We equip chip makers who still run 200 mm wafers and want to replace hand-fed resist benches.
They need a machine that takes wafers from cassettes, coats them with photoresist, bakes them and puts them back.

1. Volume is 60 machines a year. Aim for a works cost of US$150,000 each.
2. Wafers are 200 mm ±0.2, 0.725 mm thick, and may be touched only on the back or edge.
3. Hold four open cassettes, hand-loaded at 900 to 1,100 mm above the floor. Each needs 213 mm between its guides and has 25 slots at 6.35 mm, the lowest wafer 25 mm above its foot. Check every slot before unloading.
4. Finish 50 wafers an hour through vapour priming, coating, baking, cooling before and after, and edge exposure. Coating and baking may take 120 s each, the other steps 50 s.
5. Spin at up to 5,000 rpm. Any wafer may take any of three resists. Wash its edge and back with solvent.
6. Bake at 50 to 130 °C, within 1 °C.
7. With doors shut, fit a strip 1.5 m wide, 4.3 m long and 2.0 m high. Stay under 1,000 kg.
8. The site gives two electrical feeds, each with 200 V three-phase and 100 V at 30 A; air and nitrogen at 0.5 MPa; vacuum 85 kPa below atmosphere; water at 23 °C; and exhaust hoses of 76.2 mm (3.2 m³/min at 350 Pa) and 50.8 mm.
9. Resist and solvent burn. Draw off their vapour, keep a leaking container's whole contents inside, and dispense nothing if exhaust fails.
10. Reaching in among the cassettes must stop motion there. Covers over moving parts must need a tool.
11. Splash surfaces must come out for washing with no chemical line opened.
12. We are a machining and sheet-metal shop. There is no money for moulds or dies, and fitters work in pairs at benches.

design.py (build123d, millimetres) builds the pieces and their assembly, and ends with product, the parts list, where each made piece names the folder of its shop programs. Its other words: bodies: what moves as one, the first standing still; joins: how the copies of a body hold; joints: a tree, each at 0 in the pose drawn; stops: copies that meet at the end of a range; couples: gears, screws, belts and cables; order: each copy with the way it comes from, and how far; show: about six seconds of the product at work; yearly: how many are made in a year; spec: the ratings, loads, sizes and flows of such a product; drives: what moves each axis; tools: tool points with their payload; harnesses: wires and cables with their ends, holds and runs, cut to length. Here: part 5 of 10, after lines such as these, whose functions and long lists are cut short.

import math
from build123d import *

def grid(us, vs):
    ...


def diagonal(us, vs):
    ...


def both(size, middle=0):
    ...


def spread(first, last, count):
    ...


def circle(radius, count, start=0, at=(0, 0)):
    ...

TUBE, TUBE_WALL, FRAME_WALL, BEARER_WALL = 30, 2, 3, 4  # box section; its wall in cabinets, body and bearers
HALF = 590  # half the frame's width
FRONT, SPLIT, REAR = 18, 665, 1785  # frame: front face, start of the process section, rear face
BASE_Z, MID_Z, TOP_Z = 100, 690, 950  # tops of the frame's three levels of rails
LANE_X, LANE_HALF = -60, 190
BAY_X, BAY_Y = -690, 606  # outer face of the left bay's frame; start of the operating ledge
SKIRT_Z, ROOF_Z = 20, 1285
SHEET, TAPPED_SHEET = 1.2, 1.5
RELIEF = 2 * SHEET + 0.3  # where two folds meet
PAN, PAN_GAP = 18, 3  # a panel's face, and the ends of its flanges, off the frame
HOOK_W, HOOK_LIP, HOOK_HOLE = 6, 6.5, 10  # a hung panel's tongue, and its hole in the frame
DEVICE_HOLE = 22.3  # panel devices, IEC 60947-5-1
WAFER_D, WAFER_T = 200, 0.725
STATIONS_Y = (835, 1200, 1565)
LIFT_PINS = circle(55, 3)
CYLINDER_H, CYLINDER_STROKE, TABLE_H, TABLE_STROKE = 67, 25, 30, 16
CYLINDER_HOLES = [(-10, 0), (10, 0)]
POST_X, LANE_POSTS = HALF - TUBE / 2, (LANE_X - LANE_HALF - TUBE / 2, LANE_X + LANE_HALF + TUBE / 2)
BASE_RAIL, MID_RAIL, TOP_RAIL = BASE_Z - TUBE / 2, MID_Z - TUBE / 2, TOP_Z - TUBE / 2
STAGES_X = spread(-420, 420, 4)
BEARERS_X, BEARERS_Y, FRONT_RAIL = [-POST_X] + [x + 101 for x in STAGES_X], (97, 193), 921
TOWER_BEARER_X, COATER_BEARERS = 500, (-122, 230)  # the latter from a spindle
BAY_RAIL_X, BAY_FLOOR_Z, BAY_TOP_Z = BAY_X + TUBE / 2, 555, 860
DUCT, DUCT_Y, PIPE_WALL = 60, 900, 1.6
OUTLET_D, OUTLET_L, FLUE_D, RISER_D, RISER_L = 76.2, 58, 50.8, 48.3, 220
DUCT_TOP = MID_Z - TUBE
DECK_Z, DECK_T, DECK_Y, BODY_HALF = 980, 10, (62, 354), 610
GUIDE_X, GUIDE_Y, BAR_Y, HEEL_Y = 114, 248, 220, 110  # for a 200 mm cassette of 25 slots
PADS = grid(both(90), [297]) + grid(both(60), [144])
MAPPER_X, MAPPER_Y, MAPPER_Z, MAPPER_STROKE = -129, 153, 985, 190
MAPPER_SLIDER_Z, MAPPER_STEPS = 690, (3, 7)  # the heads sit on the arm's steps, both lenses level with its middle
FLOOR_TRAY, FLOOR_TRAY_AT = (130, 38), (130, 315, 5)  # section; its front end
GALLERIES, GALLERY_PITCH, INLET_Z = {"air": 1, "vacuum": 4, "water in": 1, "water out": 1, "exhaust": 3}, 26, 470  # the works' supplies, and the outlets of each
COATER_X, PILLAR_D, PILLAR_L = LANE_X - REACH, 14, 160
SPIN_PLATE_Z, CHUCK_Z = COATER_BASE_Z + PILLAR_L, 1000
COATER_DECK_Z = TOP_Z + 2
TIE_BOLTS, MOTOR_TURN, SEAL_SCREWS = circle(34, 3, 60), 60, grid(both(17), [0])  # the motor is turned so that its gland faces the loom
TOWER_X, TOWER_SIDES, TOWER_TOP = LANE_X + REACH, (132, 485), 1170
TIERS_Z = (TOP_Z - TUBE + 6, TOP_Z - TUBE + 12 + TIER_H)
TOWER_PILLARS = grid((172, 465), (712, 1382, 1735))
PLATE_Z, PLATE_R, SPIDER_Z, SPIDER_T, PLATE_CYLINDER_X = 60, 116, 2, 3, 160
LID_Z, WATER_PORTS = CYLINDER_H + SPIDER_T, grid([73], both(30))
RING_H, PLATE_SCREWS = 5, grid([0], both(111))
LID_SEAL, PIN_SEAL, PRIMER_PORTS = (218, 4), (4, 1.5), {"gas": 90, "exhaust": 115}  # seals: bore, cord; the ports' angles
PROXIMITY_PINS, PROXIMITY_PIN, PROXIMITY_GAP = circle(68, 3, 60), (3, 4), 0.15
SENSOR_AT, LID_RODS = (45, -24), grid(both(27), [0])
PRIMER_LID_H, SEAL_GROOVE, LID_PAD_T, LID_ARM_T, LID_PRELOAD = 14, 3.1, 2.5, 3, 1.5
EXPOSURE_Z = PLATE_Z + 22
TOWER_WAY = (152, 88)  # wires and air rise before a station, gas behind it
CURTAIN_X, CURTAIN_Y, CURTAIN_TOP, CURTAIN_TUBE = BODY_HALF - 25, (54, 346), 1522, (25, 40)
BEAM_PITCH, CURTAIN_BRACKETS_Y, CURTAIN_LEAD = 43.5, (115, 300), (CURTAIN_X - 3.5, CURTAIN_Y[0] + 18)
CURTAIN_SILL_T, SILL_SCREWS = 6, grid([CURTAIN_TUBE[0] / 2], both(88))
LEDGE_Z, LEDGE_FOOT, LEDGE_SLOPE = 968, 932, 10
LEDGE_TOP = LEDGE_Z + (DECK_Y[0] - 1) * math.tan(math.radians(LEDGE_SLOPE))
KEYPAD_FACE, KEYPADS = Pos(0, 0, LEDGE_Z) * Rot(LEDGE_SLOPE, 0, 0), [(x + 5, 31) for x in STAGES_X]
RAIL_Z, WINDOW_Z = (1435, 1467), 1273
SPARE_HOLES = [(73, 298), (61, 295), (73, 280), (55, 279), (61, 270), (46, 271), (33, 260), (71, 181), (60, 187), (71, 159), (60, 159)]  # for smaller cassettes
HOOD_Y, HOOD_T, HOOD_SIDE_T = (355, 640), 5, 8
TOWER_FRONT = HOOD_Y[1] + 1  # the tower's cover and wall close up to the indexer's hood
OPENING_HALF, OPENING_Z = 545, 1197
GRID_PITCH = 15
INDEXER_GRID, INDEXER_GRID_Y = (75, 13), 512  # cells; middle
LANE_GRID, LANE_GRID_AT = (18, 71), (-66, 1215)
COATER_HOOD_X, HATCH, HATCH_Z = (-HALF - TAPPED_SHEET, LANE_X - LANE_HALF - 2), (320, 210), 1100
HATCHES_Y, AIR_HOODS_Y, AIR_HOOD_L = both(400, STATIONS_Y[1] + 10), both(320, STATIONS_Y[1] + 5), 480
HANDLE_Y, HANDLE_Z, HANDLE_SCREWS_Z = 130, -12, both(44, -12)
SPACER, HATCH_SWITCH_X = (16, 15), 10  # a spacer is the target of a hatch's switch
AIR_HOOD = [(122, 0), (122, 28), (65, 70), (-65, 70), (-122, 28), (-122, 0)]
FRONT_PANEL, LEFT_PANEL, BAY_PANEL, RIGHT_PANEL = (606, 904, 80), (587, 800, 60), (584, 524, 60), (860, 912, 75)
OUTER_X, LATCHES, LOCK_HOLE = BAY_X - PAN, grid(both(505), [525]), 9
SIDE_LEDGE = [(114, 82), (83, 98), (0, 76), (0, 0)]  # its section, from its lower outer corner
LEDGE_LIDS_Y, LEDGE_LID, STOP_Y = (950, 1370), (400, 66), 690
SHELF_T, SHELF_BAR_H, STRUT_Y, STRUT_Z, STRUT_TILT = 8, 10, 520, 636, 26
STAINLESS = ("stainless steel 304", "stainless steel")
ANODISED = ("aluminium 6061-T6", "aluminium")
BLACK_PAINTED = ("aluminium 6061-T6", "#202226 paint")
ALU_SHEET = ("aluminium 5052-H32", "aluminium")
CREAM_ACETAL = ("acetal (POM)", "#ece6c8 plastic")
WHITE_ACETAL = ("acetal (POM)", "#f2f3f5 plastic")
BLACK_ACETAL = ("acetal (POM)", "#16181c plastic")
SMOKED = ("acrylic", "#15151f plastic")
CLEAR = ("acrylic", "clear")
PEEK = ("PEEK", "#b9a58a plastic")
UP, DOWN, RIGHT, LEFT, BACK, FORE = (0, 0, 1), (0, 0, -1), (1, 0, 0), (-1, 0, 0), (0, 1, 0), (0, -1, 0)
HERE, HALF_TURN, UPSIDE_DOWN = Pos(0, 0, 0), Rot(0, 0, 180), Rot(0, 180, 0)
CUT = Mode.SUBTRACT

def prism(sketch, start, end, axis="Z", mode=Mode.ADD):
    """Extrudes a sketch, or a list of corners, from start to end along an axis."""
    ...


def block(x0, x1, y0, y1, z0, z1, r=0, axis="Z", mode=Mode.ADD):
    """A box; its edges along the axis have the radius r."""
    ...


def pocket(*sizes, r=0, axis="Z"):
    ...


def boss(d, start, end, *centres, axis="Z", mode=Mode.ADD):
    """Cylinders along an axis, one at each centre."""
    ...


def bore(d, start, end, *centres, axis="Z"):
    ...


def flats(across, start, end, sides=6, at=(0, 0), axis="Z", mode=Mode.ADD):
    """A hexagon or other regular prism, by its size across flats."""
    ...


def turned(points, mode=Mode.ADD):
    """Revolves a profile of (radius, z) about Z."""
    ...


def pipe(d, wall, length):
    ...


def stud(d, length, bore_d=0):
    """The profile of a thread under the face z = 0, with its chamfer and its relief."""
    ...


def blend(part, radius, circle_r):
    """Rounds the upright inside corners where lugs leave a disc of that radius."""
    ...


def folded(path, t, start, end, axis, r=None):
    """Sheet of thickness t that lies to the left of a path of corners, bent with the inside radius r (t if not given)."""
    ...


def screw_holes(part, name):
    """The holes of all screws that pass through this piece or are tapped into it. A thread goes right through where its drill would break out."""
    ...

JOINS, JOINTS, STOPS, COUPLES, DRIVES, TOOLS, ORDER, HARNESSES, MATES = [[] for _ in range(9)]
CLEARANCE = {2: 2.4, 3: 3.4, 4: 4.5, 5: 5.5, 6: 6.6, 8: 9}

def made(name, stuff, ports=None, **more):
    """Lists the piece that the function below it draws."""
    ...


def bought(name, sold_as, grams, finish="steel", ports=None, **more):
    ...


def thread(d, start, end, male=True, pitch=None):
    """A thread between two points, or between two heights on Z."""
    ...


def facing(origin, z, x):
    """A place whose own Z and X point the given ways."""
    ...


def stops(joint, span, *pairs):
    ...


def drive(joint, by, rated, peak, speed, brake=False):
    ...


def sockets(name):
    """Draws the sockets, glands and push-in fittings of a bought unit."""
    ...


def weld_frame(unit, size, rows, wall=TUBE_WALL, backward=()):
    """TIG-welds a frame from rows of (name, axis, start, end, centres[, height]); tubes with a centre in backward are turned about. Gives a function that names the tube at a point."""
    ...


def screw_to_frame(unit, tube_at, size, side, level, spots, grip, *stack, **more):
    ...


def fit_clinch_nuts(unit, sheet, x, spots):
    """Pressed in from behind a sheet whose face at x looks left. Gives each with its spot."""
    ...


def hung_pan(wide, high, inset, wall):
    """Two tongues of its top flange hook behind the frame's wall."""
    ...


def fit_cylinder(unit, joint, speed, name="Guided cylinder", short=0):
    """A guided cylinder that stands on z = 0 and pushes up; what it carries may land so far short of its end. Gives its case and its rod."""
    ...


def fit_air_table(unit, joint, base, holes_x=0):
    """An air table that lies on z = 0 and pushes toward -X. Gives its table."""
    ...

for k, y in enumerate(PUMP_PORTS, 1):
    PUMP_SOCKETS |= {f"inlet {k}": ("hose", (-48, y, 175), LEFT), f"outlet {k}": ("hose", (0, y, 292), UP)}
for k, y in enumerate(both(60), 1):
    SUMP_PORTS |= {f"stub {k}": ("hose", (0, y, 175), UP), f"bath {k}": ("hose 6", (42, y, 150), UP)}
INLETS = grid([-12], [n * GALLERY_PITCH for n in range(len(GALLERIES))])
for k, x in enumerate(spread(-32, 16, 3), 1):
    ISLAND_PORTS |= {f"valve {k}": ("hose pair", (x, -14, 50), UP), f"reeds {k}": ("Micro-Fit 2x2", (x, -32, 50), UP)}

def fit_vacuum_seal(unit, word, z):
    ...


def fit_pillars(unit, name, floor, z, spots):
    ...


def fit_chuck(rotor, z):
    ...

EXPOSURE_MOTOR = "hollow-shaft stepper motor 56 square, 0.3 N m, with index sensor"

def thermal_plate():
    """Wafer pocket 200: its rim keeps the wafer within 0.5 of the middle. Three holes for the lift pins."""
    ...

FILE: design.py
@bought("Heater", "mica plate heater 200 V 600 W, 200 across, on a sprung backing plate of polished stainless, with 200 C cut-out", 200, "#b7ab94 paint", ports={"power": ("lead", (75, -36, -3), DOWN)})
def make_heater():
    with BuildPart() as part:
        boss(200, -3, 0)
        bore(4.5, -3, 0, *LIFT_PINS)
        bore(12, -3, 0, SENSOR_AT)
        screw_holes(part, "Heater")
    return part.part


@made("Cool plate", ANODISED)
def make_cool_plate():
    # Water runs round the channel in its underside
    with BuildPart() as part:
        thermal_plate()
        with BuildSketch(Plane.XY.offset(-20)):
            SlotArc(Edge.make_three_point_arc(WATER_PORTS[0], (-math.hypot(*WATER_PORTS[0]), 0), WATER_PORTS[1]), 14)
        extrude(amount=8, mode=CUT)
        screw_holes(part, "Cool plate")
    return part.part


@made("Cool plate cover", ("aluminium 3003 brazing sheet", "aluminium"), threads=[thread(6, (x, y, -3), (x, y, 0), False) for x, y in WATER_PORTS], ports={label: ("hose", (*spot, -3), DOWN) for label, spot in zip(("out", "in"), WATER_PORTS)})
def make_cool_plate_cover():
    # Brazed under the channel; two M6 ports
    with BuildPart() as part:
        boss(200, -3, 0)
        bore(8, -3, 0, *LIFT_PINS)
        bore(6, -3, 0, *WATER_PORTS)
    return part.part


@made("Pin spider", STAINLESS)
def make_pin_spider():
    # Hangs from the cylinder and carries the lift pins under the plate
    with BuildPart() as part:
        top, x = CYLINDER_H - SPIDER_Z, PLATE_CYLINDER_X
        prism([(-34, -54, 3), (-20, -54, 3), (10, -16, 10), (30, -16), (30, 16), (10, 16, 10), (-20, 54, 3), (-34, 54, 3), (-34, 42), (-10, 0, 6), (-34, -42)], 0, SPIDER_T)
        folded([(30, 0), (x - 22, 0), (x - 22, top), (x + 10, top)], SPIDER_T, -16, 16, "Y")
        screw_holes(part, "Pin spider")
    return part.part


@made("Lift pin", PEEK, threads=[thread(3, -4, 0)])
def make_lift_pin():
    with BuildPart() as part:
        top = PLATE_Z - 3 - SPIDER_Z - SPIDER_T
        turned([*stud(3, 4), (2, 0), (2, top - 1), (1, top), (0, top)])
    return part.part


@made("Plate lid", ANODISED, threads=[thread(5, (0, 124, 6), (0, 118, 6), False)], ports={"gas": ("hose", (0, 124, 6), BACK)})
def make_plate_lid():
    # Rises with the pins; solvent vapour is drawn off by the M5 port in its rim
    with BuildPart() as part:
        boss(248, 0, 16)
        block(110, PLATE_CYLINDER_X + 10, -16, 16, 0, 16, r=3)
        blend(part, 10, 124)
        bore(236, 0, 12)
        bore(5, 110, 124, (0, 6), axis="Y")
        screw_holes(part, "Plate lid")
    return part.part


def on_rim(angle, radius=124):
    return (*circle(radius, 1, angle)[0], 6)


@made("Primer lid", ANODISED, {label: ("hose", on_rim(angle), (*circle(1, 1, angle)[0], 0)) for label, angle in PRIMER_PORTS.items()},
      threads=[thread(5, on_rim(angle), on_rim(angle, 116), False) for angle in PRIMER_PORTS.values()])
def make_primer_lid():
    # It hangs by its middle, and so lands flat on the plate's rim, 0.9 into the seal. Vapour enters by one port; the other leads to the exhaust, which clears the chamber before it opens
    with BuildPart() as part:
        boss(248, 0, PRIMER_LID_H)
        bore(210, 0, 10)
        boss(14, 2, 10)
        for angle in PRIMER_PORTS.values():
            inward = Plane(on_rim(angle), z_dir=Vector(on_rim(angle, 0)) - Vector(on_rim(angle)))
            add([Solid.make_cylinder(2.5, 8, inward), Solid.make_cylinder(1.75, 22, inward)], mode=CUT)
        screw_holes(part, "Primer lid")
    return part.part


@made("Lid arm", STAINLESS)
def make_lid_arm():
    # A leaf of 15 N/mm. The cylinder runs on by LID_PRELOAD once the lid has landed: 23 N and the lid's 9 N, against the seal's 21 N
    with BuildPart() as part:
        block(-15, PLATE_CYLINDER_X + 10, -20, 20, 0, LID_ARM_T, r=5)
        bore(5.5, 0, LID_ARM_T)
        screw_holes(part, "Lid arm")
    return part.part


@bought("Lid pad", "silicone washer 16 x 5 x 3, 40 Shore A", 0.6, "#b5482f rubber", material="silicone")
def make_lid_pad():
    # Squeezed to 2.5; it lets the lid tilt under its arm
    with BuildPart() as part:
        pipe(16, 5.5, LID_PAD_T)
    return part.part


@bought("Lid pivot", "low-head shoulder screw 5 x 5.5, M4 x 6, stainless", 3, "stainless steel", threads=[thread(4, -6, 0)])
def make_lid_pivot():
    top = LID_PAD_T + LID_ARM_T
    with BuildPart() as part:
        turned([(0, -6), (2, -6), (2, 0), (2.5, 0), (2.5, top), (4.5, top), (4.5, top + 2.5), (0, top + 2.5)])
        flats(3, top + 0.5, top + 2.5, mode=CUT)
    return part.part


@bought("Exposure motor", EXPOSURE_MOTOR, 650, "#1c1d20 paint", ports={"coils": ("gland", (-28, 0, -38), LEFT)})
def make_exposure_motor():
    with BuildPart() as part:
        block(-28, 28, -28, 28, -50, 0, r=5)
        boss(38, 0, 2)
        bore(12, -50, 2)
        screw_holes(part, "Exposure motor")
        sockets("Exposure motor")
    return part.part


@bought("Exposure spindle", EXPOSURE_MOTOR, 110)
def make_exposure_spindle():
    with BuildPart() as part:
        top = EXPOSURE_Z - 6
        turned([(2, -60), (6, -60), (6, top), (2, top)])
        pocket(5.5, 7, -4, 4, top - 10, top)
    return part.part


@made("Lens holder", BLACK_PAINTED, threads=[thread(12, (-30, 0, 68), (-30, 0, 60), False, 1)])
def make_lens_holder():
    # Brings the lens over the wafer's edge
    with BuildPart() as part:
        prism([(-10, 0), (27, 0), (27, 6), (0, 6, 3), (0, 68), (-41, 68), (-41, 60), (-10, 60, 3)], -12, 12, "Y")
        bore(12, 60, 68, (-30, 0))
        screw_holes(part, "Lens holder")
    return part.part


@bought("Exposure lens", "angled quartz lens head M12 for an ultraviolet light guide, spot 4", 25, "black plastic", threads=[thread(12, -8, 0, pitch=1)], ports={"guide": ("mould", (0, 8, 7), BACK)})
def make_exposure_lens():
    with BuildPart() as part:
        turned([(0, -10), (6, -10), (6, 0), (8, 0), (8, 14), (0, 14)])
    return part.part


@made("Lane wall", STAINLESS)
def make_lane_wall():
    # Has a slot for each station, and carries the lane's roof
    with BuildPart() as part:
        folded([(18, ROOF_Z - TOP_Z), (0, ROOF_Z - TOP_Z), (0, 0)], TAPPED_SHEET, 0, REAR - TOWER_FRONT, "Y")
        for y, z in grid(STATIONS_Y, TIERS_Z):
            pocket(-1, 3, *both(120, y - TOWER_FRONT), *both(16, z - TOP_Z + EXPOSURE_Z), r=6, axis="X")
        screw_holes(part, "Lane wall")
    return part.part


@made("Tower cover", STAINLESS)
def make_tower_cover():
    with BuildPart() as part:
        wide, high = TOWER_SIDES[1] - TOWER_SIDES[0], TOWER_TOP - TOP_Z
        folded([(HALF - TOWER_SIDES[0], SHEET), (wide, SHEET), (wide, high), (TAPPED_SHEET, high)], SHEET, RELIEF, REAR - TOWER_FRONT, "Y")
        folded([(2 * RELIEF, high), (0, high), (0, 0)], SHEET, TAPPED_SHEET, wide - RELIEF, "X")
        screw_holes(part, "Tower cover")
    return part.part


@made("Tower front panel", ("stainless steel 304", "#6d7480 paint"))
def make_tower_front_panel():
    # Vents in a band, and a window on the services
    with BuildPart() as part:
        block(0, 400, -SHEET, 0, 0, 262)
        pocket(45, 300, -SHEET, 0, 55, 175, r=12, axis="Y")
        bore(6, -SHEET, 0, *[(x + 6 * (k % 2), 210 + 10 * k) for k in range(4) for x in spread(40, 376, 29)], axis="Y")
        screw_holes(part, "Tower front panel")
    return part.part


def fit_thermal_unit(unit, floor, joint, name):
    hot, sealed = name != "Cool plate", name == "Primer plate"
    lift = unit.at(Pos(PLATE_CYLINDER_X, 0, 0) * Rot(0, 0, 90))
    short = LID_PRELOAD * sealed
    case, rod = fit_cylinder(lift, joint, 30, "Lid cylinder" if hot else "Guided cylinder", short)
    lift.screw("cap 4x16", DOWN, 0, CYLINDER_HOLES, 6, floor, case)
    rising = unit.at(Pos(0, 0, SPIDER_Z + short), joint)
    riders = [rising.put("Pin spider", travel=90)]
    rising.tap(riders[0], 3, SPIDER_T, UP, SPIDER_T, LIFT_PINS)
    rising.put("Lift pin", *[(x, y, SPIDER_T) for x, y in LIFT_PINS])
    seat = [unit.put("Plate housing", travel=90)]
    if hot:
        seat.insert(0, unit.put("Insulating ring", (0, 0, PLATE_Z - 20)))
    bench = unit.aside(joint + " plate", Pos(0, 0, PLATE_Z))
    plate = bench.put(name)
    bench.put("Proximity pin", *[(x, y, PROXIMITY_GAP) for x, y in PROXIMITY_PINS], press=plate)
    if sealed:
        bench.put("Lid seal", (0, 0, LID_Z - PLATE_Z - SEAL_GROOVE / 2))
        bench.put("Pin seal", *[(x, y, -19) for x, y in LIFT_PINS], way=DOWN)
    if hot:
        bench.screw("button 4x12", DOWN, -20, [(0, 0)], 3, bench.put("Heater", (0, 0, -20), way=DOWN), plate)
        bench.tap(plate, 4, 13, DOWN, -20, [SENSOR_AT], listed=False)
        bench.put("Plate sensor", (*SENSOR_AT, -20), way=DOWN)
    else:
        bench.put("Cool plate cover", (0, 0, -20), way=DOWN, braze=plate)
    unit.fit(bench)
    if sealed:
        unit.screw("cap 4x60", DOWN, PLATE_Z - 20 + RING_H, PLATE_SCREWS, PLATE_Z - 14 + RING_H, floor, *seat, plate)
    else:
        unit.screw("cap 4x60", UP, 0, PLATE_SCREWS, PLATE_Z - 6, plate, *seat, floor)
    if sealed:
        arm = unit.at(Pos(0, 0, LID_Z + PRIMER_LID_H), joint)
        arm.put("Spacer", *[(PLATE_CYLINDER_X, y, LID_PAD_T - SPACER[1]) for y, _ in CYLINDER_HOLES])
        bench = arm.aside("primer lid")
        lid = bench.put("Primer lid", (0, 0, -PRIMER_LID_H))
        bench.put("Lid pad")
        riders.insert(0, bench.put("Lid arm", (0, 0, LID_PAD_T)))
        bench.tap(lid, 4, 7.5, UP, 0, [(0, 0)], listed=False)
        bench.put("Lid pivot")
        arm.fit(bench)
        stops(joint, [0], (lid, plate))
    elif hot:
        riders.insert(0, unit.put("Plate lid", (0, 0, LID_Z), on=joint))
    size, grip = ("cap 4x30", SPACER[1] + LID_ARM_T if sealed else 16) if hot else ("button 4x8", 0)
    lift.at(body=joint).screw(size, UP, CYLINDER_H + short, CYLINDER_HOLES, SPIDER_T + grip, *riders, rod)
    return plate


def fit_exposure(unit, floor):
    rotor = unit.joint("exposure turn", "hinge", (0, 0, 0), UP)
    motor = unit.put("Exposure motor", (0, 0, -6), way=DOWN, travel=90), rotor.put("Exposure spindle", (0, 0, -6), way=None)
    unit.screw("cap 4x16", UP, -6, diagonal(both(23.5), both(23.5)), 6, floor, motor[0])
    unit.screw("cap 4x30", DOWN, -56, SEAL_SCREWS, 22, fit_vacuum_seal(unit, "exposure", -56), motor[0])
    fit_chuck(rotor, EXPOSURE_Z)
    drive(rotor.body, motor, 0.3, 0.4, 60)
    slide = unit.at(Pos(WAFER_D / 2 - 2 + TABLE_STROKE + 30, 0, 0))
    table = fit_air_table(slide, "exposure head", floor)
    head = slide.at(Pos(0, 0, TABLE_H), "exposure head")
    holder = head.put("Lens holder")
    head.screw("button 4x12", UP, 0, grid([8, 20], [0]), 6, holder, table)
    head.put("Exposure lens", (-30, 0, 68))


def fit_tower(machine, frame):
    """Gives the lane's wall."""
    front = machine.put("Tower front panel", (LANE_POSTS[1] + 13, SPLIT, MID_Z - 20), way=[(0, -3, 0), (0, 0, 320)])
    screw_to_frame(machine, frame, "button 4x6", FORE, SPLIT, [(200, MID_RAIL + 3), (520, TOP_RAIL - 9)], SHEET, front)
    tower = machine.aside("thermal tower")
    deck = tower.put("Tower deck", (TOWER_X, STATIONS_Y[1], TIERS_Z[0]))
    fit_exposure(tower.at(Pos(TOWER_X, STATIONS_Y[0], TIERS_Z[0])), deck)
    for k, y in enumerate(STATIONS_Y[1:], 1):
        plate = fit_thermal_unit(tower.at(Pos(TOWER_X, y, TIERS_Z[0])), deck, f"cool pins {k}", "Cool plate")
    MATES.append([plate, "wafer pocket 200", [TOWER_X, y, TIERS_Z[0] + PLATE_Z], list(UP)])
    tower.put("Leak probe", facing((TOWER_X + TOWER_WAY[0], 1060, TIERS_Z[0]), UP, FORE), glue=deck)
    pillars = fit_pillars(tower, "Tower pillar", deck, TIERS_Z[0], TOWER_PILLARS)
    tier = tower.aside("upper tier")
    shelf = tier.put("Tower shelf", (TOWER_X, STATIONS_Y[1], TIERS_Z[1]))
    for joint, y in zip(("primer pins", "bake pins 1", "bake pins 2"), STATIONS_Y):
        fit_thermal_unit(tier.at(Pos(TOWER_X, y, TIERS_Z[1])), shelf, joint, "Primer plate" if joint == "primer pins" else "Hot plate")
    tower.fit(tier)
    for spot, under in zip(TOWER_PILLARS, pillars):
        tower.screw("cap 5x16", UP, TIERS_Z[1] - 6, [spot], 6, shelf, under)
    machine.fit(tower, UP, 200)
    screw_to_frame(machine, frame, "cap 5x16", UP, TOP_Z - TUBE, grid((LANE_POSTS[1], TOWER_BEARER_X), (960, 1440)), 6, deck)
    bench = machine.aside("tower cover", Pos(TOWER_SIDES[0], TOWER_FRONT, TOP_Z))
    wall = bench.put("Lane wall")
    cover = bench.put("Tower cover", weld=wall)
    machine.fit(bench, UP, 340)
    screw_to_frame(machine, frame, "button 4x6", UP, TOP_Z, grid([POST_X], STATIONS_Y), SHEET, cover)
    return wall


# ================================================================ Cassette deck, mapper arms, keypad ledge and light curtain


@made("Deck", ANODISED)
def make_deck():
    # Four stages; each has a notch for the hand post, and slots for the mapper post and the seating switch
    with BuildPart() as part:
        front, rear = DECK_Y
        notches = [p for x in STAGES_X[::-1] for p in ((x + 48, rear), (x + 31, rear - 20, 6), (x - 31, rear - 20, 6), (x - 48, rear))]
        prism([(-BODY_HALF, front), (BODY_HALF, front), (BODY_HALF, rear), *notches, (-BODY_HALF, rear)], -DECK_T, 0)
        holes = [(hand * u, v) for hand in (1, -1) for u, v in SPARE_HOLES] + grid([0], (120, 145, 158, 172)) + grid([130], (112, 237, 290))
        bore(4, -DECK_T, 0, *[(x + u, v) for x in STAGES_X for u, v in holes])
        bore(5, -DECK_T, 0, *grid(both(CURTAIN_LEAD[0]), CURTAIN_LEAD[1:]))  # the light curtain's leads
        with BuildSketch():
            with Locations(*grid(STAGES_X, [0])):
                with Locations((MAPPER_X, MAPPER_Y - 5)):
                    RectangleRounded(17, 48, 4)
                with Locations((-7, 209)):
                    RectangleRounded(15, 58, 4)
                with Locations(*grid(both(74), both(20, BAR_Y + 3))):
                    SlotOverall(32, 3.4)
                with Locations(*grid(both(58) + both(66), [129])):
                    SlotOverall(14, 3.4, rotation=90)
        extrude(amount=-DECK_T, mode=CUT)
        screw_holes(part, "Deck")
    return part.part


@made("Cassette guide", CREAM_ACETAL)
def make_cassette_guide():
    # The right one; its bevel leads the cassette in
    with BuildPart() as part:
        prism([(-7.5, 0), (7.5, 0), (7.5, 40), (-4.5, 40), (-7.5, 32)], -30, 30, "Y")
        screw_holes(part, "Cassette guide")
    return part.part


@made("Bar locator", WHITE_ACETAL)
def make_bar_locator():
    # Its groove takes the cassette's crossbar
    with BuildPart() as part:
        prism([(-18, 0), (18, 0), (18, 10), (5.5, 10), (3.5, 4, 2.2), (-3.5, 4, 2.2), (-5.5, 10), (-18, 10)], -8, 8, "X")  # round inside corners
        screw_holes(part, "Bar locator")
    return part.part


@made("Heel block", WHITE_ACETAL)
def make_heel_block():
    # The right one; the cassette's foot stands on its step
    with BuildPart() as part:
        prism([(-18, 0), (18, 0), (18, 16), (-8, 16), (-11, 4, 2.2), (-18, 4)], -9, 9, "Y")  # round inside corner
        pocket(-6, 15, -4, 4, 8, 16, r=3.9)
        screw_holes(part, "Heel block")
    return part.part


@made("Cassette pad", CREAM_ACETAL, threads=[thread(5, -8, 0)])
def make_cassette_pad():
    with BuildPart() as part:
        turned([*stud(5, 8), (11.5, 0), (11.5, 3.5), (11, 4), (0, 4)])
        for x in both(12):
            pocket(*both(2, x), -10, 10, 0, 4)
    return part.part


@bought("Seating switch", "microswitch with crested hinge lever, pretravel 1.2, overtravel 2, side flange, 24 V 0.1 A", 14, "black plastic", ports={"contact": ("solder", (-7, -26, -17), FORE)})
def make_seating_switch():
    with BuildPart() as part:
        block(-13, -1, -26, 22, -22, -4)
        block(-26, -13, -10, 22, -DECK_T - 3, -DECK_T)
        prism([(-18, -4), (-16, -4), (11, 5.7), (20, 2.2), (20, 3), (11, 6.5), (-18, -3)], -9, -5, "X")  # the seated crossbar presses its crest down 2.5
        screw_holes(part, "Seating switch")
    return part.part


@made("Mapper arm", ANODISED)
def make_mapper_arm():
    # A C round the cassette; the beam runs from tip to tip. Its origin is over the post
    with BuildPart() as part:
        front, rear, tip = 86 - MAPPER_Y, 353 - MAPPER_Y, 105
        prism([(tip, front), (tip, front + 9), (5, front + 9, 14), (5, rear - 9, 8), (tip, rear - 9), (tip, rear), (-5, rear, 17), (-5, front, 24)], 0, 10)
        pocket(tip - 32, tip, front, front + 9, MAPPER_STEPS[0], 10)
        pocket(tip - 32, tip, rear - 9, rear, 0, MAPPER_STEPS[1])
        screw_holes(part, "Mapper arm")
    return part.part


@bought("Mapper emitter", "through-beam sensor head, infrared emitter 20 mA, with leads", 5, "black plastic", ports={"lead": ("lead", (-12, 7, 0), DOWN)})
def make_mapper_emitter():
    with BuildPart() as part:
        block(-16, 16, -4.5, 9, 0, 7, r=1)
        bore(2, 8, 9, (-4, 2), axis="Y")  # lens
        screw_holes(part, "Mapper emitter")
    return part.part


@bought("Mapper receiver", "through-beam sensor head, phototransistor 5 V, with leads", 4, "#4a4c52 plastic", ports={"lead": ("lead", (-16, -6.5, -6), LEFT)})
def make_mapper_receiver():
    with BuildPart() as part:
        block(-16, 16, -8, 4.5, -8, 0, r=1)
        bore(2, -8, -7, (-4, -2), axis="Y")  # lens
        screw_holes(part, "Mapper receiver")
    return part.part

def fit_deck(machine, frame, posts):
    bench = machine.aside("deck", Pos(0, 0, DECK_Z))
    deck = bench.put("Deck")
    for x in STAGES_X:
        stage = bench.at(Pos(x, 0, 0))
        for hand, turn in ((1, HERE), (-1, HALF_TURN)):
            guide = stage.put("Cassette guide", Pos(hand * GUIDE_X, GUIDE_Y, 0) * turn)
            stage.screw("cap 3x16", UP, 0, grid([hand * (GUIDE_X + 1)], both(20, GUIDE_Y)), 10, guide, deck, sunk=30)
            locator = stage.put("Bar locator", (hand * 49, BAR_Y, 0))
            stage.screw("cap 3x10", UP, 0, grid([hand * 49], both(11, BAR_Y)), 4.5, locator, deck, sunk=5.5)
            heel = stage.put("Heel block", Pos(hand * 72, HEEL_Y, 0) * turn)
            stage.screw("cap 4x16", UP, 0, [(hand * 77, HEEL_Y)], 8, heel, deck)
        stage.tap(deck, 5, DECK_T, UP, 0, PADS)
        stage.put("Cassette pad", *[(u, v, 0) for u, v in PADS])
        stage.screw("button 3x8", DOWN, -DECK_T, grid([-20], (205, 225)), 3, stage.put("Seating switch", (0, 209, 0), way=DOWN), deck)
    machine.fit(bench)
    screw_to_frame(machine, frame, "cap 5x16", UP, DECK_Z - DECK_T, grid(BEARERS_X[1:], BEARERS_Y) + [(BEARERS_X[0], BEARERS_Y[1])], 4.5, deck, sunk=5.5)
    for k, (x, post) in enumerate(zip(STAGES_X, posts), 1):
        rising = machine.at(Pos(x + MAPPER_X, MAPPER_Y, MAPPER_Z), f"mapper {k}")
        bench = rising.aside(f"mapper arm {k}")
        arm, front, rear = bench.put("Mapper arm"), 90.5 - MAPPER_Y, 348.5 - MAPPER_Y
        low, high = MAPPER_STEPS
        bench.screw("cap 2x8", UP, low, grid((94, 101), [front]), 5, bench.put("Mapper emitter", (89, front, low)), arm, sunk=2)
        bench.screw("cap 2x8", DOWN, high, [(92, rear)], 5, bench.put("Mapper receiver", (89, rear, high), way=DOWN), arm, sunk=3)
        rising.fit(bench)
        rising.screw("cap 4x20", UP, 0, grid([0], both(9.5)), 10, arm, post)
    return deck


@made("Keypad ledge", STAINLESS)
def make_keypad_ledge():
    with BuildPart() as part:
        rear = DECK_Y[0] - 1
        folded([(rear, LEDGE_TOP - 12), (rear, LEDGE_TOP), (0, LEDGE_Z), (0, LEDGE_FOOT), (FRONT - SHEET, LEDGE_FOOT), (FRONT - SHEET, FRONT_RAIL - 16)], SHEET, *both(BODY_HALF), "X")
        for x in both(FRONT_PANEL[2] + 2) + both(FRONT_PANEL[0] - FRONT_PANEL[2] + 2):
            pocket(*both(HOOK_HOLE, x), FRONT - 3, FRONT, FRONT_RAIL - 16, LEDGE_FOOT - 1.5)  # for the panels' tongues
        screw_holes(part, "Keypad ledge")
    return part.part


@made("Ledge end", STAINLESS)
def make_ledge_end():
    with BuildPart() as part:
        rise = LEDGE_Z - SHEET / math.cos(math.radians(LEDGE_SLOPE))
        top = lambda y: rise + y * math.tan(math.radians(LEDGE_SLOPE))
        rear = DECK_Y[0] - 1 - SHEET
        prism([(SHEET, LEDGE_FOOT + SHEET, SHEET), (rear, LEDGE_FOOT + SHEET), (rear, top(rear), SHEET), (SHEET, top(SHEET), SHEET)], *both(SHEET / 2), "X")
    return part.part


@bought("Keypad", "membrane keypad 150 x 32, four lit keys and a display window, self-adhesive, 5 V", 12, "#33384a plastic", ports={"tail": ("lead", (0, 0, 0), DOWN)})
def make_keypad():
    with BuildPart() as part:
        block(-75, 75, -16, 16, 0, 1.2, r=3)
        pocket(-71, -32, -12, 12, 0.9, 1.2, r=1)
        for x in spread(-16, 59, 4):
            block(*both(10, x), -11, 11, 1.2, 2, r=2)
    return part.part


def fit_keypad_ledge(machine, frame):
    bench = machine.aside("keypad ledge")
    ledge = bench.put("Keypad ledge")
    for x, side in zip(both(BODY_HALF - SHEET / 2), (LEFT, RIGHT)):
        bench.put("Ledge end", (x, 0, 0), way=side, weld=ledge)
    for x, y in KEYPADS:
        bench.at(KEYPAD_FACE).hole(ledge, "clear", (x, y, 1), DOWN, 12, 3)
        bench.at(KEYPAD_FACE).put("Keypad", (x, y, 0), glue=ledge)
    machine.fit(bench, [(0, 0, 30), (0, -100, 0)])
    screw_to_frame(machine, frame, "button 4x6", FORE, FRONT, grid(both(480) + both(120), [FRONT_RAIL - 7]), SHEET, ledge)

# A side of the light curtain has its origin on the deck, in the middle of its frame's inner face; X points outward.
CURTAIN_HALF, CURTAIN_H = (CURTAIN_Y[1] - CURTAIN_Y[0]) / 2, CURTAIN_TOP - DECK_Z
STRIP_PORTS = {f"{side} {label}": ("lead", *socket) for side, hand in (("right", 1), ("left", -1))
               for label, socket in (("foot", ((-1.5, -8 * hand, -26), DOWN)), ("link", ((-1.5, 14 * hand, 10 * BEAM_PITCH + 22), (0, hand, 0))))}


def curtain_strip(beams):
    block(-3, 0, -14, 14, -26, (beams - 1) * BEAM_PITCH + 26)
    boss(21, -5, -3, *grid([0], [k * BEAM_PITCH for k in range(beams)]), axis="X")
    bore(6, -5, -4, *grid([0], [k * BEAM_PITCH for k in range(beams)]), axis="X")


@made("Curtain wall", ALU_SHEET)
def make_curtain_wall():
    with BuildPart() as part:
        block(-1, 1, 12 - CURTAIN_HALF, CURTAIN_HALF, 0, CURTAIN_H - 18)
        bore(4, -1, 1, *grid(both(82), [CURTAIN_H - 56]), axis="X")
        screw_holes(part, "Curtain wall")
    return part.part


@made("Curtain skin", STAINLESS)
def make_curtain_skin():
    with BuildPart() as part:
        block(0, SHEET, *both(CURTAIN_HALF - 2), 0, CURTAIN_H - 2)
    return part.part


@made("Curtain sill", STAINLESS)
def make_curtain_sill():
    # Flat bar, welded between the posts' feet; two M6 screws draw it down on the deck
    with BuildPart() as part:
        block(0, CURTAIN_TUBE[0], *both(CURTAIN_HALF - CURTAIN_TUBE[1]), 0, CURTAIN_SILL_T)
        screw_holes(part, "Curtain sill")
    return part.part


@bought("Upright curtain strip", "light curtain strip, 11 beams at 43.5, 24 V", 130, "#141a24 plastic", ports=STRIP_PORTS)
def make_upright_curtain_strip():
    with BuildPart() as part:
        curtain_strip(11)
        screw_holes(part, "Upright curtain strip")
    return part.part


@bought("Top curtain strip", "light curtain strip, 6 beams at 43.5, 24 V", 70, "#141a24 plastic", ports={f"{side} link": ("lead", (-1.5, -14, z), FORE) for side, z in zip(("left", "right"), both(CURTAIN_HALF - 46, 2.5 * BEAM_PITCH))})
def make_top_curtain_strip():
    with BuildPart() as part:
        curtain_strip(6)
        screw_holes(part, "Top curtain strip")
    return part.part


@made("Curtain bracket", STAINLESS)
def make_curtain_bracket():
    with BuildPart() as part:
        folded([(-16, 0), (0, 0), (0, 64)], 2, -19, 19, "Y")
        screw_holes(part, "Curtain bracket")
    return part.part


@made("Top rail", ANODISED)
def make_top_rail():
    with BuildPart() as part:
        block(*both(BODY_HALF), 0, 4, 0, RAIL_Z[1] - RAIL_Z[0])
        screw_holes(part, "Top rail")
    return part.part


@made("Top window", CLEAR)
def make_top_window():
    with BuildPart() as part:
        block(*both(CURTAIN_X + 5), 0, 4, 0, RAIL_Z[1] - WINDOW_Z)
        screw_holes(part, "Top window")
    return part.part


def fit_curtain(machine, deck):
    (wide, deep), middle, rear_posts = CURTAIN_TUBE, sum(CURTAIN_Y) / 2, []
    for side, hand in (("Right", 1), ("Left", -1)):
        place = Pos(hand * CURTAIN_X, middle, DECK_Z) * Rot(0, 0, 90 - 90 * hand)
        bench, post = machine.aside(f"{side.lower()} curtain", place), CURTAIN_HALF - deep / 2
        tube_at = weld_frame(bench, wide, [("Front curtain post", "Z", 0, CURTAIN_H - deep, [(wide / 2, -hand * post)], deep),
                                           ("Rear curtain post", "Z", 0, CURTAIN_H - deep, [(wide / 2, hand * post)], deep),
                                           ("Curtain bar", "Y", -CURTAIN_HALF, CURTAIN_HALF, [(wide / 2, CURTAIN_H - deep / 2)], deep)])
        bar = tube_at(bench, (1, 0, CURTAIN_H - 1))
        sill = bench.put("Curtain sill", way=DOWN, weld=[tube_at(bench, (1, y, 1)) for y in both(post)])
        bench.put("Curtain cap", (wide / 2, -hand * (CURTAIN_HALF + 1), CURTAIN_H - deep / 2), way=(0, -hand, 0), weld=bar)
        bench.put("Curtain skin", (wide, 0, 0), way=RIGHT, weld=bar)
        wall = bench.put("Curtain wall", Pos(-1, 0, 0) * Rot(0, 0, 90 - 90 * hand), way=LEFT)
        y, z = hand * (26 - CURTAIN_HALF), CURTAIN_H - 32
        screw_to_frame(bench, tube_at, "button 4x12", LEFT, 0, grid([y], (12, 50 + 10 * BEAM_PITCH)), 5, bench.put("Upright curtain strip", (-2, y, 31), way=LEFT), wall)
        strip = bench.put("Top curtain strip", Pos(-2, 2.5 * BEAM_PITCH, z) * Rot(90, 0, 0), way=LEFT)
        screw_to_frame(bench, tube_at, "button 4x12", LEFT, 0, grid(both(2.5 * BEAM_PITCH + 19), (z, z + 9)), 5, strip, wall)
        brackets = [bench.put("Curtain bracket", (-2, hand * (y - middle), 0), way=LEFT) for y in CURTAIN_BRACKETS_Y]
        for y, bracket in zip(CURTAIN_BRACKETS_Y, brackets):
            bench.screw("button 4x6", LEFT, -2, [(hand * (y - middle), 48)], 2, bracket, wall)
        machine.fit(bench)
        for y, bracket in zip(CURTAIN_BRACKETS_Y, brackets):
            machine.at(place).screw("button 4x8", UP, 0, [(-12, hand * (y - middle))], 2, bracket, deck)
        machine.at(place).screw("cap 6x16", DOWN, 0, SILL_SCREWS, DECK_T, deck, sill)
        rear_posts.append(tube_at(bench, (1, hand * post, 1)))
    bench, z = machine.aside("top window", Pos(0, CURTAIN_Y[1], 0)), sum(RAIL_Z) / 2
    rail = bench.put("Top rail", (0, 0, RAIL_Z[0]))
    bench.screw("button 4x8", BACK, 4, grid(spread(-414, 414, 5), [z]), 4, bench.put("Top window", (0, 4, WINDOW_Z), way=BACK), rail)
    machine.fit(bench, UP, 260)
    for hand, post in zip((1, -1), rear_posts):
        machine.screw("button 4x8", BACK, CURTAIN_Y[1], [(hand * (CURTAIN_X + wide / 2), z)], 4, rail, post)


@made("Curtain cap", STAINLESS)
def make_curtain_cap():
    # Closes the top bar's front end
    with BuildPart() as part:
        block(*both(CURTAIN_TUBE[0] / 2), -1, 1, *both(CURTAIN_TUBE[1] / 2), r=TUBE_WALL, axis="Y")
    return part.part


# ================================================================ Hoods and roof

def egg_crate(cells):
    """A lattice 10 deep, of ribs 2 thick."""
    wide, deep = [n * GRID_PITCH for n in cells]
    spots = grid(*[spread(*both((size - GRID_PITCH) / 2), n) for size, n in zip((wide, deep), cells)])
    holes = [Wire.make_rect(GRID_PITCH - 2, GRID_PITCH - 2, Plane((x, y, 0))) for x, y in spots]
    add(Solid.extrude(Face(Wire.make_rect(wide + 8, deep + 8), holes), (0, 0, -10)), clean=False)


@made("Hood front", SMOKED)
def make_hood_front():
    # Bent hot; the hand reaches the cassettes through its opening
    with BuildPart() as part:
        folded([(45, ROOF_Z + 2 - DECK_Z), (0, ROOF_Z + 2 - DECK_Z), (0, 0)], HOOD_T, *both(HALF), "X", r=10)
        pocket(*both(OPENING_HALF), 0, HOOD_T, -20, OPENING_Z - DECK_Z, r=4, axis="Y")
    return part.part


@made("Hood side", SMOKED)
def make_hood_side():
    with BuildPart() as part:
        deep, high = HOOD_Y[1] - HOOD_Y[0] - HOOD_T, ROOF_Z - TOP_Z
        prism([(HOOD_T, 0), (deep, 0), (deep, high), (45, high), (45, high - 3), (HOOD_T, high - 3, 10)], *both(HOOD_SIDE_T / 2), "X")
        screw_holes(part, "Hood side")
    return part.part


@made("Hood back", SMOKED)
def make_hood_back():
    # The forks pass its notch
    with BuildPart() as part:
        block(*both(HALF), -HOOD_T, 0, 1, ROOF_Z - TOP_Z)
        pocket(LANE_X - 125, LANE_X + 170, -HOOD_T, 0, -10, 60, r=6, axis="Y")
    return part.part


@made("Hood skirt", STAINLESS)
def make_hood_skirt():
    # Ties a hood side to the frame, and closes the gap under the deck
    with BuildPart() as part:
        prism([(DECK_Y[0], -12), (SPLIT - 26, -12), (SPLIT - 26, DECK_Z - TOP_Z), (HOOD_Y[0] + 1, DECK_Z - TOP_Z), (HOOD_Y[0] + 1, 19), (DECK_Y[0], 19)], *both(SHEET / 2), "X")
        screw_holes(part, "Hood skirt")
    return part.part


@made("Indexer roof", STAINLESS)
def make_indexer_roof():
    with BuildPart() as part:
        block(*both(HALF), HOOD_Y[0] + 45 - INDEXER_GRID_Y, HOOD_Y[1] - INDEXER_GRID_Y, 0, 2)
        pocket(*both(INDEXER_GRID[0] * GRID_PITCH / 2), *both(INDEXER_GRID[1] * GRID_PITCH / 2), 0, 2)
        screw_holes(part, "Indexer roof")
    return part.part


@bought("Indexer grid", "egg-crate louvre, antistatic, cells of 15, cut to 1133 x 203", 650, "#d5d8dc plastic", material="PS")
def make_indexer_grid():
    with BuildPart() as part:
        egg_crate(INDEXER_GRID)
    return part.part


@made("Lane roof", STAINLESS)
def make_lane_roof():
    with BuildPart() as part:
        block(-204, 214, HOOD_Y[1] + 2 - LANE_GRID_AT[1], REAR - LANE_GRID_AT[1], 0, 2)
        pocket(*both(LANE_GRID[0] * GRID_PITCH / 2), *both(LANE_GRID[1] * GRID_PITCH / 2), 0, 2)
        screw_holes(part, "Lane roof")
    return part.part


@bought("Lane grid", "egg-crate louvre, antistatic, cells of 15, cut to 278 x 1073", 820, "#d5d8dc plastic", material="PS")
def make_lane_grid():
    with BuildPart() as part:
        egg_crate(LANE_GRID)
    return part.part


@made("Coater wall", STAINLESS)
def make_coater_wall():
    # Toward the lane; the forks pass its slots
    with BuildPart() as part:
        block(-TAPPED_SHEET, 0, HOOD_Y[1] - STATIONS_Y[1], REAR - STATIONS_Y[1], 0, ROOF_Z - TAPPED_SHEET - COATER_DECK_Z)
        for station in STATIONS_Y[::2]:
            pocket(-3, 1, *both(122, station - STATIONS_Y[1]), *both(18, CHUCK_Z - COATER_DECK_Z), r=6, axis="X")
    return part.part


@made("Coater hood", STAINLESS)
def make_coater_hood():
    # Hatches to the outside, air inlets on top
    with BuildPart() as part:
        (outer, inner), high, middle = [x - COATER_X for x in COATER_HOOD_X], ROOF_Z - COATER_DECK_Z, STATIONS_Y[1]
        folded([(inner, high), (outer, high), (outer, -30)], TAPPED_SHEET, HOOD_Y[1] - middle, REAR - middle, "Y", r=8)
        for hatch, inlet in zip(HATCHES_Y, AIR_HOODS_Y):
            pocket(outer - 1, outer + 3, *both(HATCH[0] / 2 - 16, hatch - middle), *both(HATCH[1] / 2 - 16, HATCH_Z - COATER_DECK_Z), r=10, axis="X")
            pocket(-80, 80, *both(200, inlet - middle), high - 3, high + 1, r=10)
        screw_holes(part, "Coater hood")
    return part.part


@made("Hatch", CLEAR)
def make_hatch():
    with BuildPart() as part:
        block(-5, 0, *both(HATCH[0] / 2), *both(HATCH[1] / 2), r=8, axis="X")
        screw_holes(part, "Hatch")
    return part.part


@bought("Hatch handle", "bow handle, centres 88, tapped M4", 25, "black plastic")
def make_hatch_handle():
    with BuildPart() as part:
        prism([(0, -50), (-30, -42, 24), (-30, 42, 24), (0, 50), (0, 38), (-21, 33, 16), (-21, -33, 16), (0, -38)], -5, 5, "Y")
        screw_holes(part, "Hatch handle")
    return part.part


@bought("Spacer", "round spacer 16 x 4.5 x 15, stainless", 22, "stainless steel")
def make_spacer():
    # Under the primer lid's arm; and under a handle's screw, where the hatch's switch senses it
    with BuildPart() as part:
        pipe(SPACER[0], (SPACER[0] - CLEARANCE[4]) / 2, SPACER[1])
    return part.part


@made("Switch tab", STAINLESS)
def make_switch_tab():
    # Welded inside the coaters' hood, beside a hatch
    with BuildPart() as part:
        prism([(0, -12), (24, -12, 4), (24, 12, 4), (0, 12)], -3, 0)
        screw_holes(part, "Switch tab")
    return part.part


@made("Air hood", SMOKED)
def make_air_hood():
    # Covers a fan filter unit
    with BuildPart() as part:
        folded(AIR_HOOD, 4, *both(AIR_HOOD_L / 2 - 8), "Y", r=10)
        pocket(0, AIR_HOOD[0][0], *both(AIR_HOOD_L / 2 - 40), -16, 16, r=6, axis="X")  # inlet toward the lane
    return part.part


@made("Air hood end", SMOKED)
def make_air_hood_end():
    with BuildPart() as part:
        prism([AIR_HOOD[0], *[(*p, 14) for p in AIR_HOOD[1:-1]], AIR_HOOD[-1]], -4, 4, "Y")
        screw_holes(part, "Air hood end")
    return part.part


@bought("Air filter", "fan filter unit 180 x 420 x 54, ULPA, two flat blowers 24 V 15 W, 1.2 m3/min", 1300, "white plastic", {"supply": ("lead", (70, 0, 0), DOWN)})
def make_air_filter():
    # Blows down on the cup. Cups and hood riser draw a little more than both fans give, so that no vapour leaves by the forks' slots
    with BuildPart() as part:
        block(-90, 90, -210, 210, 0, 30)
        block(-62, 62, -200, 200, 30, 54, r=10)
        bore(100, 34, 54, *grid([0], both(100)))
        boss(40, 34, 50, *grid([0], both(100)))
    return part.part


def fit_hoods(machine, frame, lane_wall):
    bench = machine.aside("coater hood")
    hood, wall = bench.put("Coater hood", (COATER_X, STATIONS_Y[1], COATER_DECK_Z)), COATER_HOOD_X[0]
    bench.put("Coater wall", (COATER_HOOD_X[1], STATIONS_Y[1], COATER_DECK_Z), way=RIGHT, weld=hood)
    for k, (hatch_y, inlet_y) in enumerate(zip(HATCHES_Y, AIR_HOODS_Y), 1):
        inner = math.copysign(HANDLE_Y, STATIONS_Y[1] - hatch_y)
        beside = bench.at(facing((-HALF, hatch_y + inner, HATCH_Z + HANDLE_SCREWS_Z[1]), (0, inner, 0), RIGHT) * Pos(0, 0, SPACER[0] / 2 + 46))
        beside.hole(beside.put("Switch tab", way=RIGHT, weld=hood), "tap", (HATCH_SWITCH_X, 0, 0), DOWN, 12, 5, pitch=1)
        beside.put("Cover switch", (HATCH_SWITCH_X, 0, 0))
        nuts = fit_clinch_nuts(bench, hood, wall, grid([hatch_y], both(HATCH[1] / 2 - 8, HATCH_Z)))
        hatch = bench.aside(f"hatch {k}", Pos(wall, hatch_y, HATCH_Z))
        pane = hatch.put("Hatch")
        outer_handle, handle = hatch.put("Hatch handle", *[(-5, y, HANDLE_Z) for y in both(inner)], way=LEFT)
        hatch.screw("button 4x12", RIGHT, -5, grid([-inner], HANDLE_SCREWS_Z), 5, pane, outer_handle)
        hatch.screw("button 4x12", RIGHT, -5, [(inner, HANDLE_SCREWS_Z[0])], 5, pane, handle)
        target = hatch.put("Spacer", facing((0, inner, HANDLE_SCREWS_Z[1]), RIGHT, UP), way=RIGHT)
        hatch.screw("cap 4x30", RIGHT, -5, [(inner, HANDLE_SCREWS_Z[1])], 5 + SPACER[1], target, pane, handle)
        bench.fit(hatch, LEFT)
        for nut, spot in nuts:
            bench.screw("button 4x12", LEFT, wall, [spot], 5, pane, nut)
        place = Pos(COATER_X, inlet_y, ROOF_Z)
        bench.put("Air filter", place, glue=hood)  # gel seal
        dome = bench.aside(f"air hood {k}", place)
        shell = dome.put("Air hood")
        ends = [dome.put("Air hood end", (0, y, 0), way=side, glue=shell) for y, side in zip(both(AIR_HOOD_L / 2 - 4), (FORE, BACK))]
        bench.fit(dome)
        for y, end in zip(both(AIR_HOOD_L / 2 - 4), ends):
            bench.at(place).screw("button 4x12", DOWN, 0, [(0, y)], TAPPED_SHEET, hood, end, travel=100)
    machine.fit(bench, UP, 380)
    screw_to_frame(machine, frame, "button 4x6", LEFT, -HALF, grid(STATIONS_Y, [TOP_RAIL - 3]), TAPPED_SHEET, hood)

    bench = machine.aside("indexer hood")
    front = bench.put("Hood front", (0, HOOD_Y[0], DECK_Z))
    sides = bench.put("Hood side", *[(x, HOOD_Y[0], TOP_Z) for x in both(HALF - HOOD_SIDE_T / 2)], way=BACK, glue=front)
    bench.put("Hood back", (0, HOOD_Y[1], TOP_Z), way=BACK, glue=sides)
    roof = bench.put("Indexer roof", (0, INDEXER_GRID_Y, ROOF_Z))
    bench.put("Indexer grid", (0, INDEXER_GRID_Y, ROOF_Z), way=DOWN, travel=350, glue=roof)
    for x, side in zip(both(HALF - HOOD_SIDE_T / 2), sides):
        bench.screw("button 3x12", UP, ROOF_Z, grid([x], both(90, INDEXER_GRID_Y)), 2, roof, side)
    machine.fit(bench, UP, 350)
    for hand, side in zip((-1, 1), sides):
        skirt = machine.put("Hood skirt", (hand * (HALF + SHEET / 2), 0, TOP_Z), way=(hand, 0, 0))
        screw_to_frame(machine, frame, "button 4x6", (hand, 0, 0), hand * HALF, grid((180, 520), [TOP_Z - 6]), SHEET, skirt)
        machine.screw("button 4x6", (hand, 0, 0), hand * HALF, grid(both(100, INDEXER_GRID_Y), [TOP_Z + 18]), SHEET, skirt, side)

    bench = machine.aside("lane roof", Pos(*LANE_GRID_AT, ROOF_Z))
    roof = bench.put("Lane roof")
    bench.put("Lane grid", way=DOWN, glue=roof)
    machine.fit(bench, UP, 100)
    for x, under in ((COATER_HOOD_X[1] - 13, hood), (TOWER_SIDES[0] + 9, lane_wall)):
        machine.screw("button 3x6", UP, ROOF_Z, grid([x], STATIONS_Y[::2]), 2, roof, under)


# ================================================================ Outer panels, operating ledge and left bay

LEDGE_TILT = math.degrees(math.atan2(SIDE_LEDGE[1][1] - SIDE_LEDGE[2][1], SIDE_LEDGE[1][0]))
LEDGE_FACE = Pos(0, 0, SIDE_LEDGE[2][1]) * Rot(0, -LEDGE_TILT, 0) * Pos(42, 0, 0)  # the middle line of the sloping top


@made("Front panel", STAINLESS)
def make_front_panel():
    with BuildPart() as part:
        hung_pan(*FRONT_PANEL, BEARER_WALL)
        bore(LOCK_HOLE, -PAN, -10, (LATCHES[1][0] - 2, LATCHES[1][1] - SKIRT_Z), axis="Y")
    return part.part


@made("Front left panel", STAINLESS)
def make_front_left_panel():
    with BuildPart() as part:
        add(Pos(FRONT_PANEL[0], 0, 0) * make_front_panel().mirror(Plane.YZ))
    return part.part


@bought("Panel lock", "slotted shoulder screw 7 x 18, M4 x 6, head 11, stainless", 7, "stainless steel", threads=[thread(4, (0, PAN, 0), (0, PAN + 6, 0))])
def make_panel_lock():
    # Its shoulder seats on the frame or a keeper; until a tool has taken it out, the panel can neither lift nor swing
    with BuildPart() as part:
        boss(11, -1.5, 0, axis="Y")
        boss(7, 0, PAN, axis="Y")
        boss(4, PAN, PAN + 6, axis="Y")
        pocket(-3.5, 3.5, -1.5, -0.3, -0.6, 0.6)
    return part.part


@made("Lock keeper", STAINLESS)
def make_lock_keeper():
    # Welded on under the valve unit's door; and to a front post, behind the panel's lock
    tip = HALF - TUBE - LATCHES[1][0] + 10
    with BuildPart() as part:
        prism([(0, -10), (tip, -10, 4), (tip, 10, 4), (0, 10)], 0, 5, "Y")
        screw_holes(part, "Lock keeper")
    return part.part


def side_pan(size):
    """Its lock screws into the base rail."""
    hung_pan(*size, BEARER_WALL if size == RIGHT_PANEL else FRAME_WALL)
    bore(LOCK_HOLE, -PAN, -10, (size[0] / 2, BASE_RAIL - SKIRT_Z), axis="Y")


def fit_lock(unit, holder, x, z):
    unit.tap(holder, 4, 7, FORE, 0, [(x, z)], listed=False)
    unit.put("Panel lock", (x, -PAN, z), way=FORE)


@made("Left panel", STAINLESS)
def make_left_panel():
    with BuildPart() as part:
        side_pan(LEFT_PANEL)
    return part.part


@made("Bay panel", STAINLESS)
def make_bay_panel():
    with BuildPart() as part:
        side_pan(BAY_PANEL)
    return part.part


@made("Right panel", STAINLESS)
def make_right_panel():
    with BuildPart() as part:
        side_pan(RIGHT_PANEL)
    return part.part


@made("Rear panel", STAINLESS)
def make_rear_panel():
    # With openings for the floor tray, the works' hoses and the exhaust
    with BuildPart() as part:
        prism([(BAY_X, SKIRT_Z), (HALF, SKIRT_Z), (HALF, TOP_Z), (TOWER_SIDES[1], TOP_Z), (TOWER_SIDES[1], TOWER_TOP), (TOWER_SIDES[0] + 18, TOWER_TOP), (TOWER_SIDES[0] + 18, ROOF_Z), (-HALF, ROOF_Z, 9), (-HALF, BAY_TOP_Z), (BAY_X, BAY_TOP_Z)], 0, SHEET, "Y")
        pocket(*both(FLOOR_TRAY[0] / 2 + 5, FLOOR_TRAY_AT[0]), 0, SHEET, 0, BASE_Z - TUBE, r=5, axis="Y")
        bore(20, 0, SHEET, *[(HALF - TUBE + x, INLET_Z + z) for x, z in INLETS], axis="Y")
        bore(OUTLET_D + 3, 0, SHEET, (COATER_X, DUCT_TOP - DUCT / 2), axis="Y")
        screw_holes(part, "Rear panel")
    return part.part


@made("Side ledge", STAINLESS)
def make_side_ledge():
    # Carries the stop button; its lids cover two hand holes over the side bay
    with BuildPart() as part:
        folded([*SIDE_LEDGE, (44, 0)], TAPPED_SHEET, 0, REAR - BAY_Y, "Y")
        with BuildSketch(LEDGE_FACE):
            with Locations(*grid([0], [y - BAY_Y for y in LEDGE_LIDS_Y])):
                RectangleRounded(LEDGE_LID[1] - 12, LEDGE_LID[0] - 40, 5)
            with Locations((0, STOP_Y - BAY_Y)):
                Circle(DEVICE_HOLE / 2)
        extrude(amount=-2, mode=CUT)
        screw_holes(part, "Side ledge")
    return part.part


@made("Ledge lid", STAINLESS)
def make_ledge_lid():
    with BuildPart() as part:
        block(*both(LEDGE_LID[1] / 2), *both(LEDGE_LID[0] / 2), 0, SHEET, r=2)
        pocket(-27, 1, -100, -86, 0, SHEET, r=6)
        screw_holes(part, "Ledge lid")
    return part.part


@made("Ledge rib", STAINLESS)
def make_ledge_rib():
    # Welded in each end; the front one takes the cap's screws
    with BuildPart() as part:
        prism([(TAPPED_SHEET,) * 3, (100, TAPPED_SHEET), (100, 86), (83, 95), (TAPPED_SHEET, 73)], 0, 3, "Y")
        screw_holes(part, "Ledge rib")
    return part.part


@made("Ledge cap", BLACK_ACETAL)
def make_ledge_cap():
    with BuildPart() as part:
        prism([(0, 0, 3), (104, 0, 3), (104, 87, 5), (*SIDE_LEDGE[1], 8), (*SIDE_LEDGE[2], 3)], 0, 4, "Y")
        screw_holes(part, "Ledge cap")
    return part.part


@made("Bay wall", STAINLESS)
def make_bay_wall():
    with BuildPart() as part:
        block(0, SHEET, 0, SPLIT - FRONT - TUBE, 0, TOP_Z - TUBE - BAY_FLOOR_Z)
    return part.part


@made("Bay floor", ("stainless steel 304", "#cdb894 paint"))
def make_bay_floor():
    # With the bay's back wall
    with BuildPart() as part:
        folded([(0, 0), (BAY_Y - FRONT - TUBE, 0), (BAY_Y - FRONT - TUBE, BAY_TOP_Z - BAY_FLOOR_Z - 50)], SHEET, 0, -HALF - BAY_X - SHEET, "X")
    return part.part


@made("Bay front", STAINLESS)
def make_bay_front():
    # A channel with the ledge's slope at its top
    with BuildPart() as part:
        wide, high = -BODY_HALF - OUTER_X - 1, BAY_TOP_Z - SKIRT_Z
        folded([(0, FRONT), (0, 0), (wide, 0), (wide, FRONT)], SHEET, 0, high + 90, "Z")
        prism([(-1, high + 66), (wide + 1, high + 89), (wide + 1, high + 91), (-1, high + 91)], -1, FRONT + 1, "Y", CUT)
    return part.part


@made("Bay facing", SMOKED)
def make_bay_facing():
    with BuildPart() as part:
        block(0, 68, -2, 0, 0, BAY_TOP_Z - SKIRT_Z - 20)
    return part.part


@made("Bay top facing", SMOKED)
def make_bay_top_facing():
    with BuildPart() as part:
        prism([(0, 0), (68, 0), (68, 90), (0, 74)], -2, 0, "Y")
    return part.part


@made("Bay shelf", CLEAR)
def make_bay_shelf():
    with BuildPart() as part:
        block(0, 96, 0, BAY_Y - FRONT - 6, 0, SHELF_T, r=3)
        screw_holes(part, "Bay shelf")
    return part.part
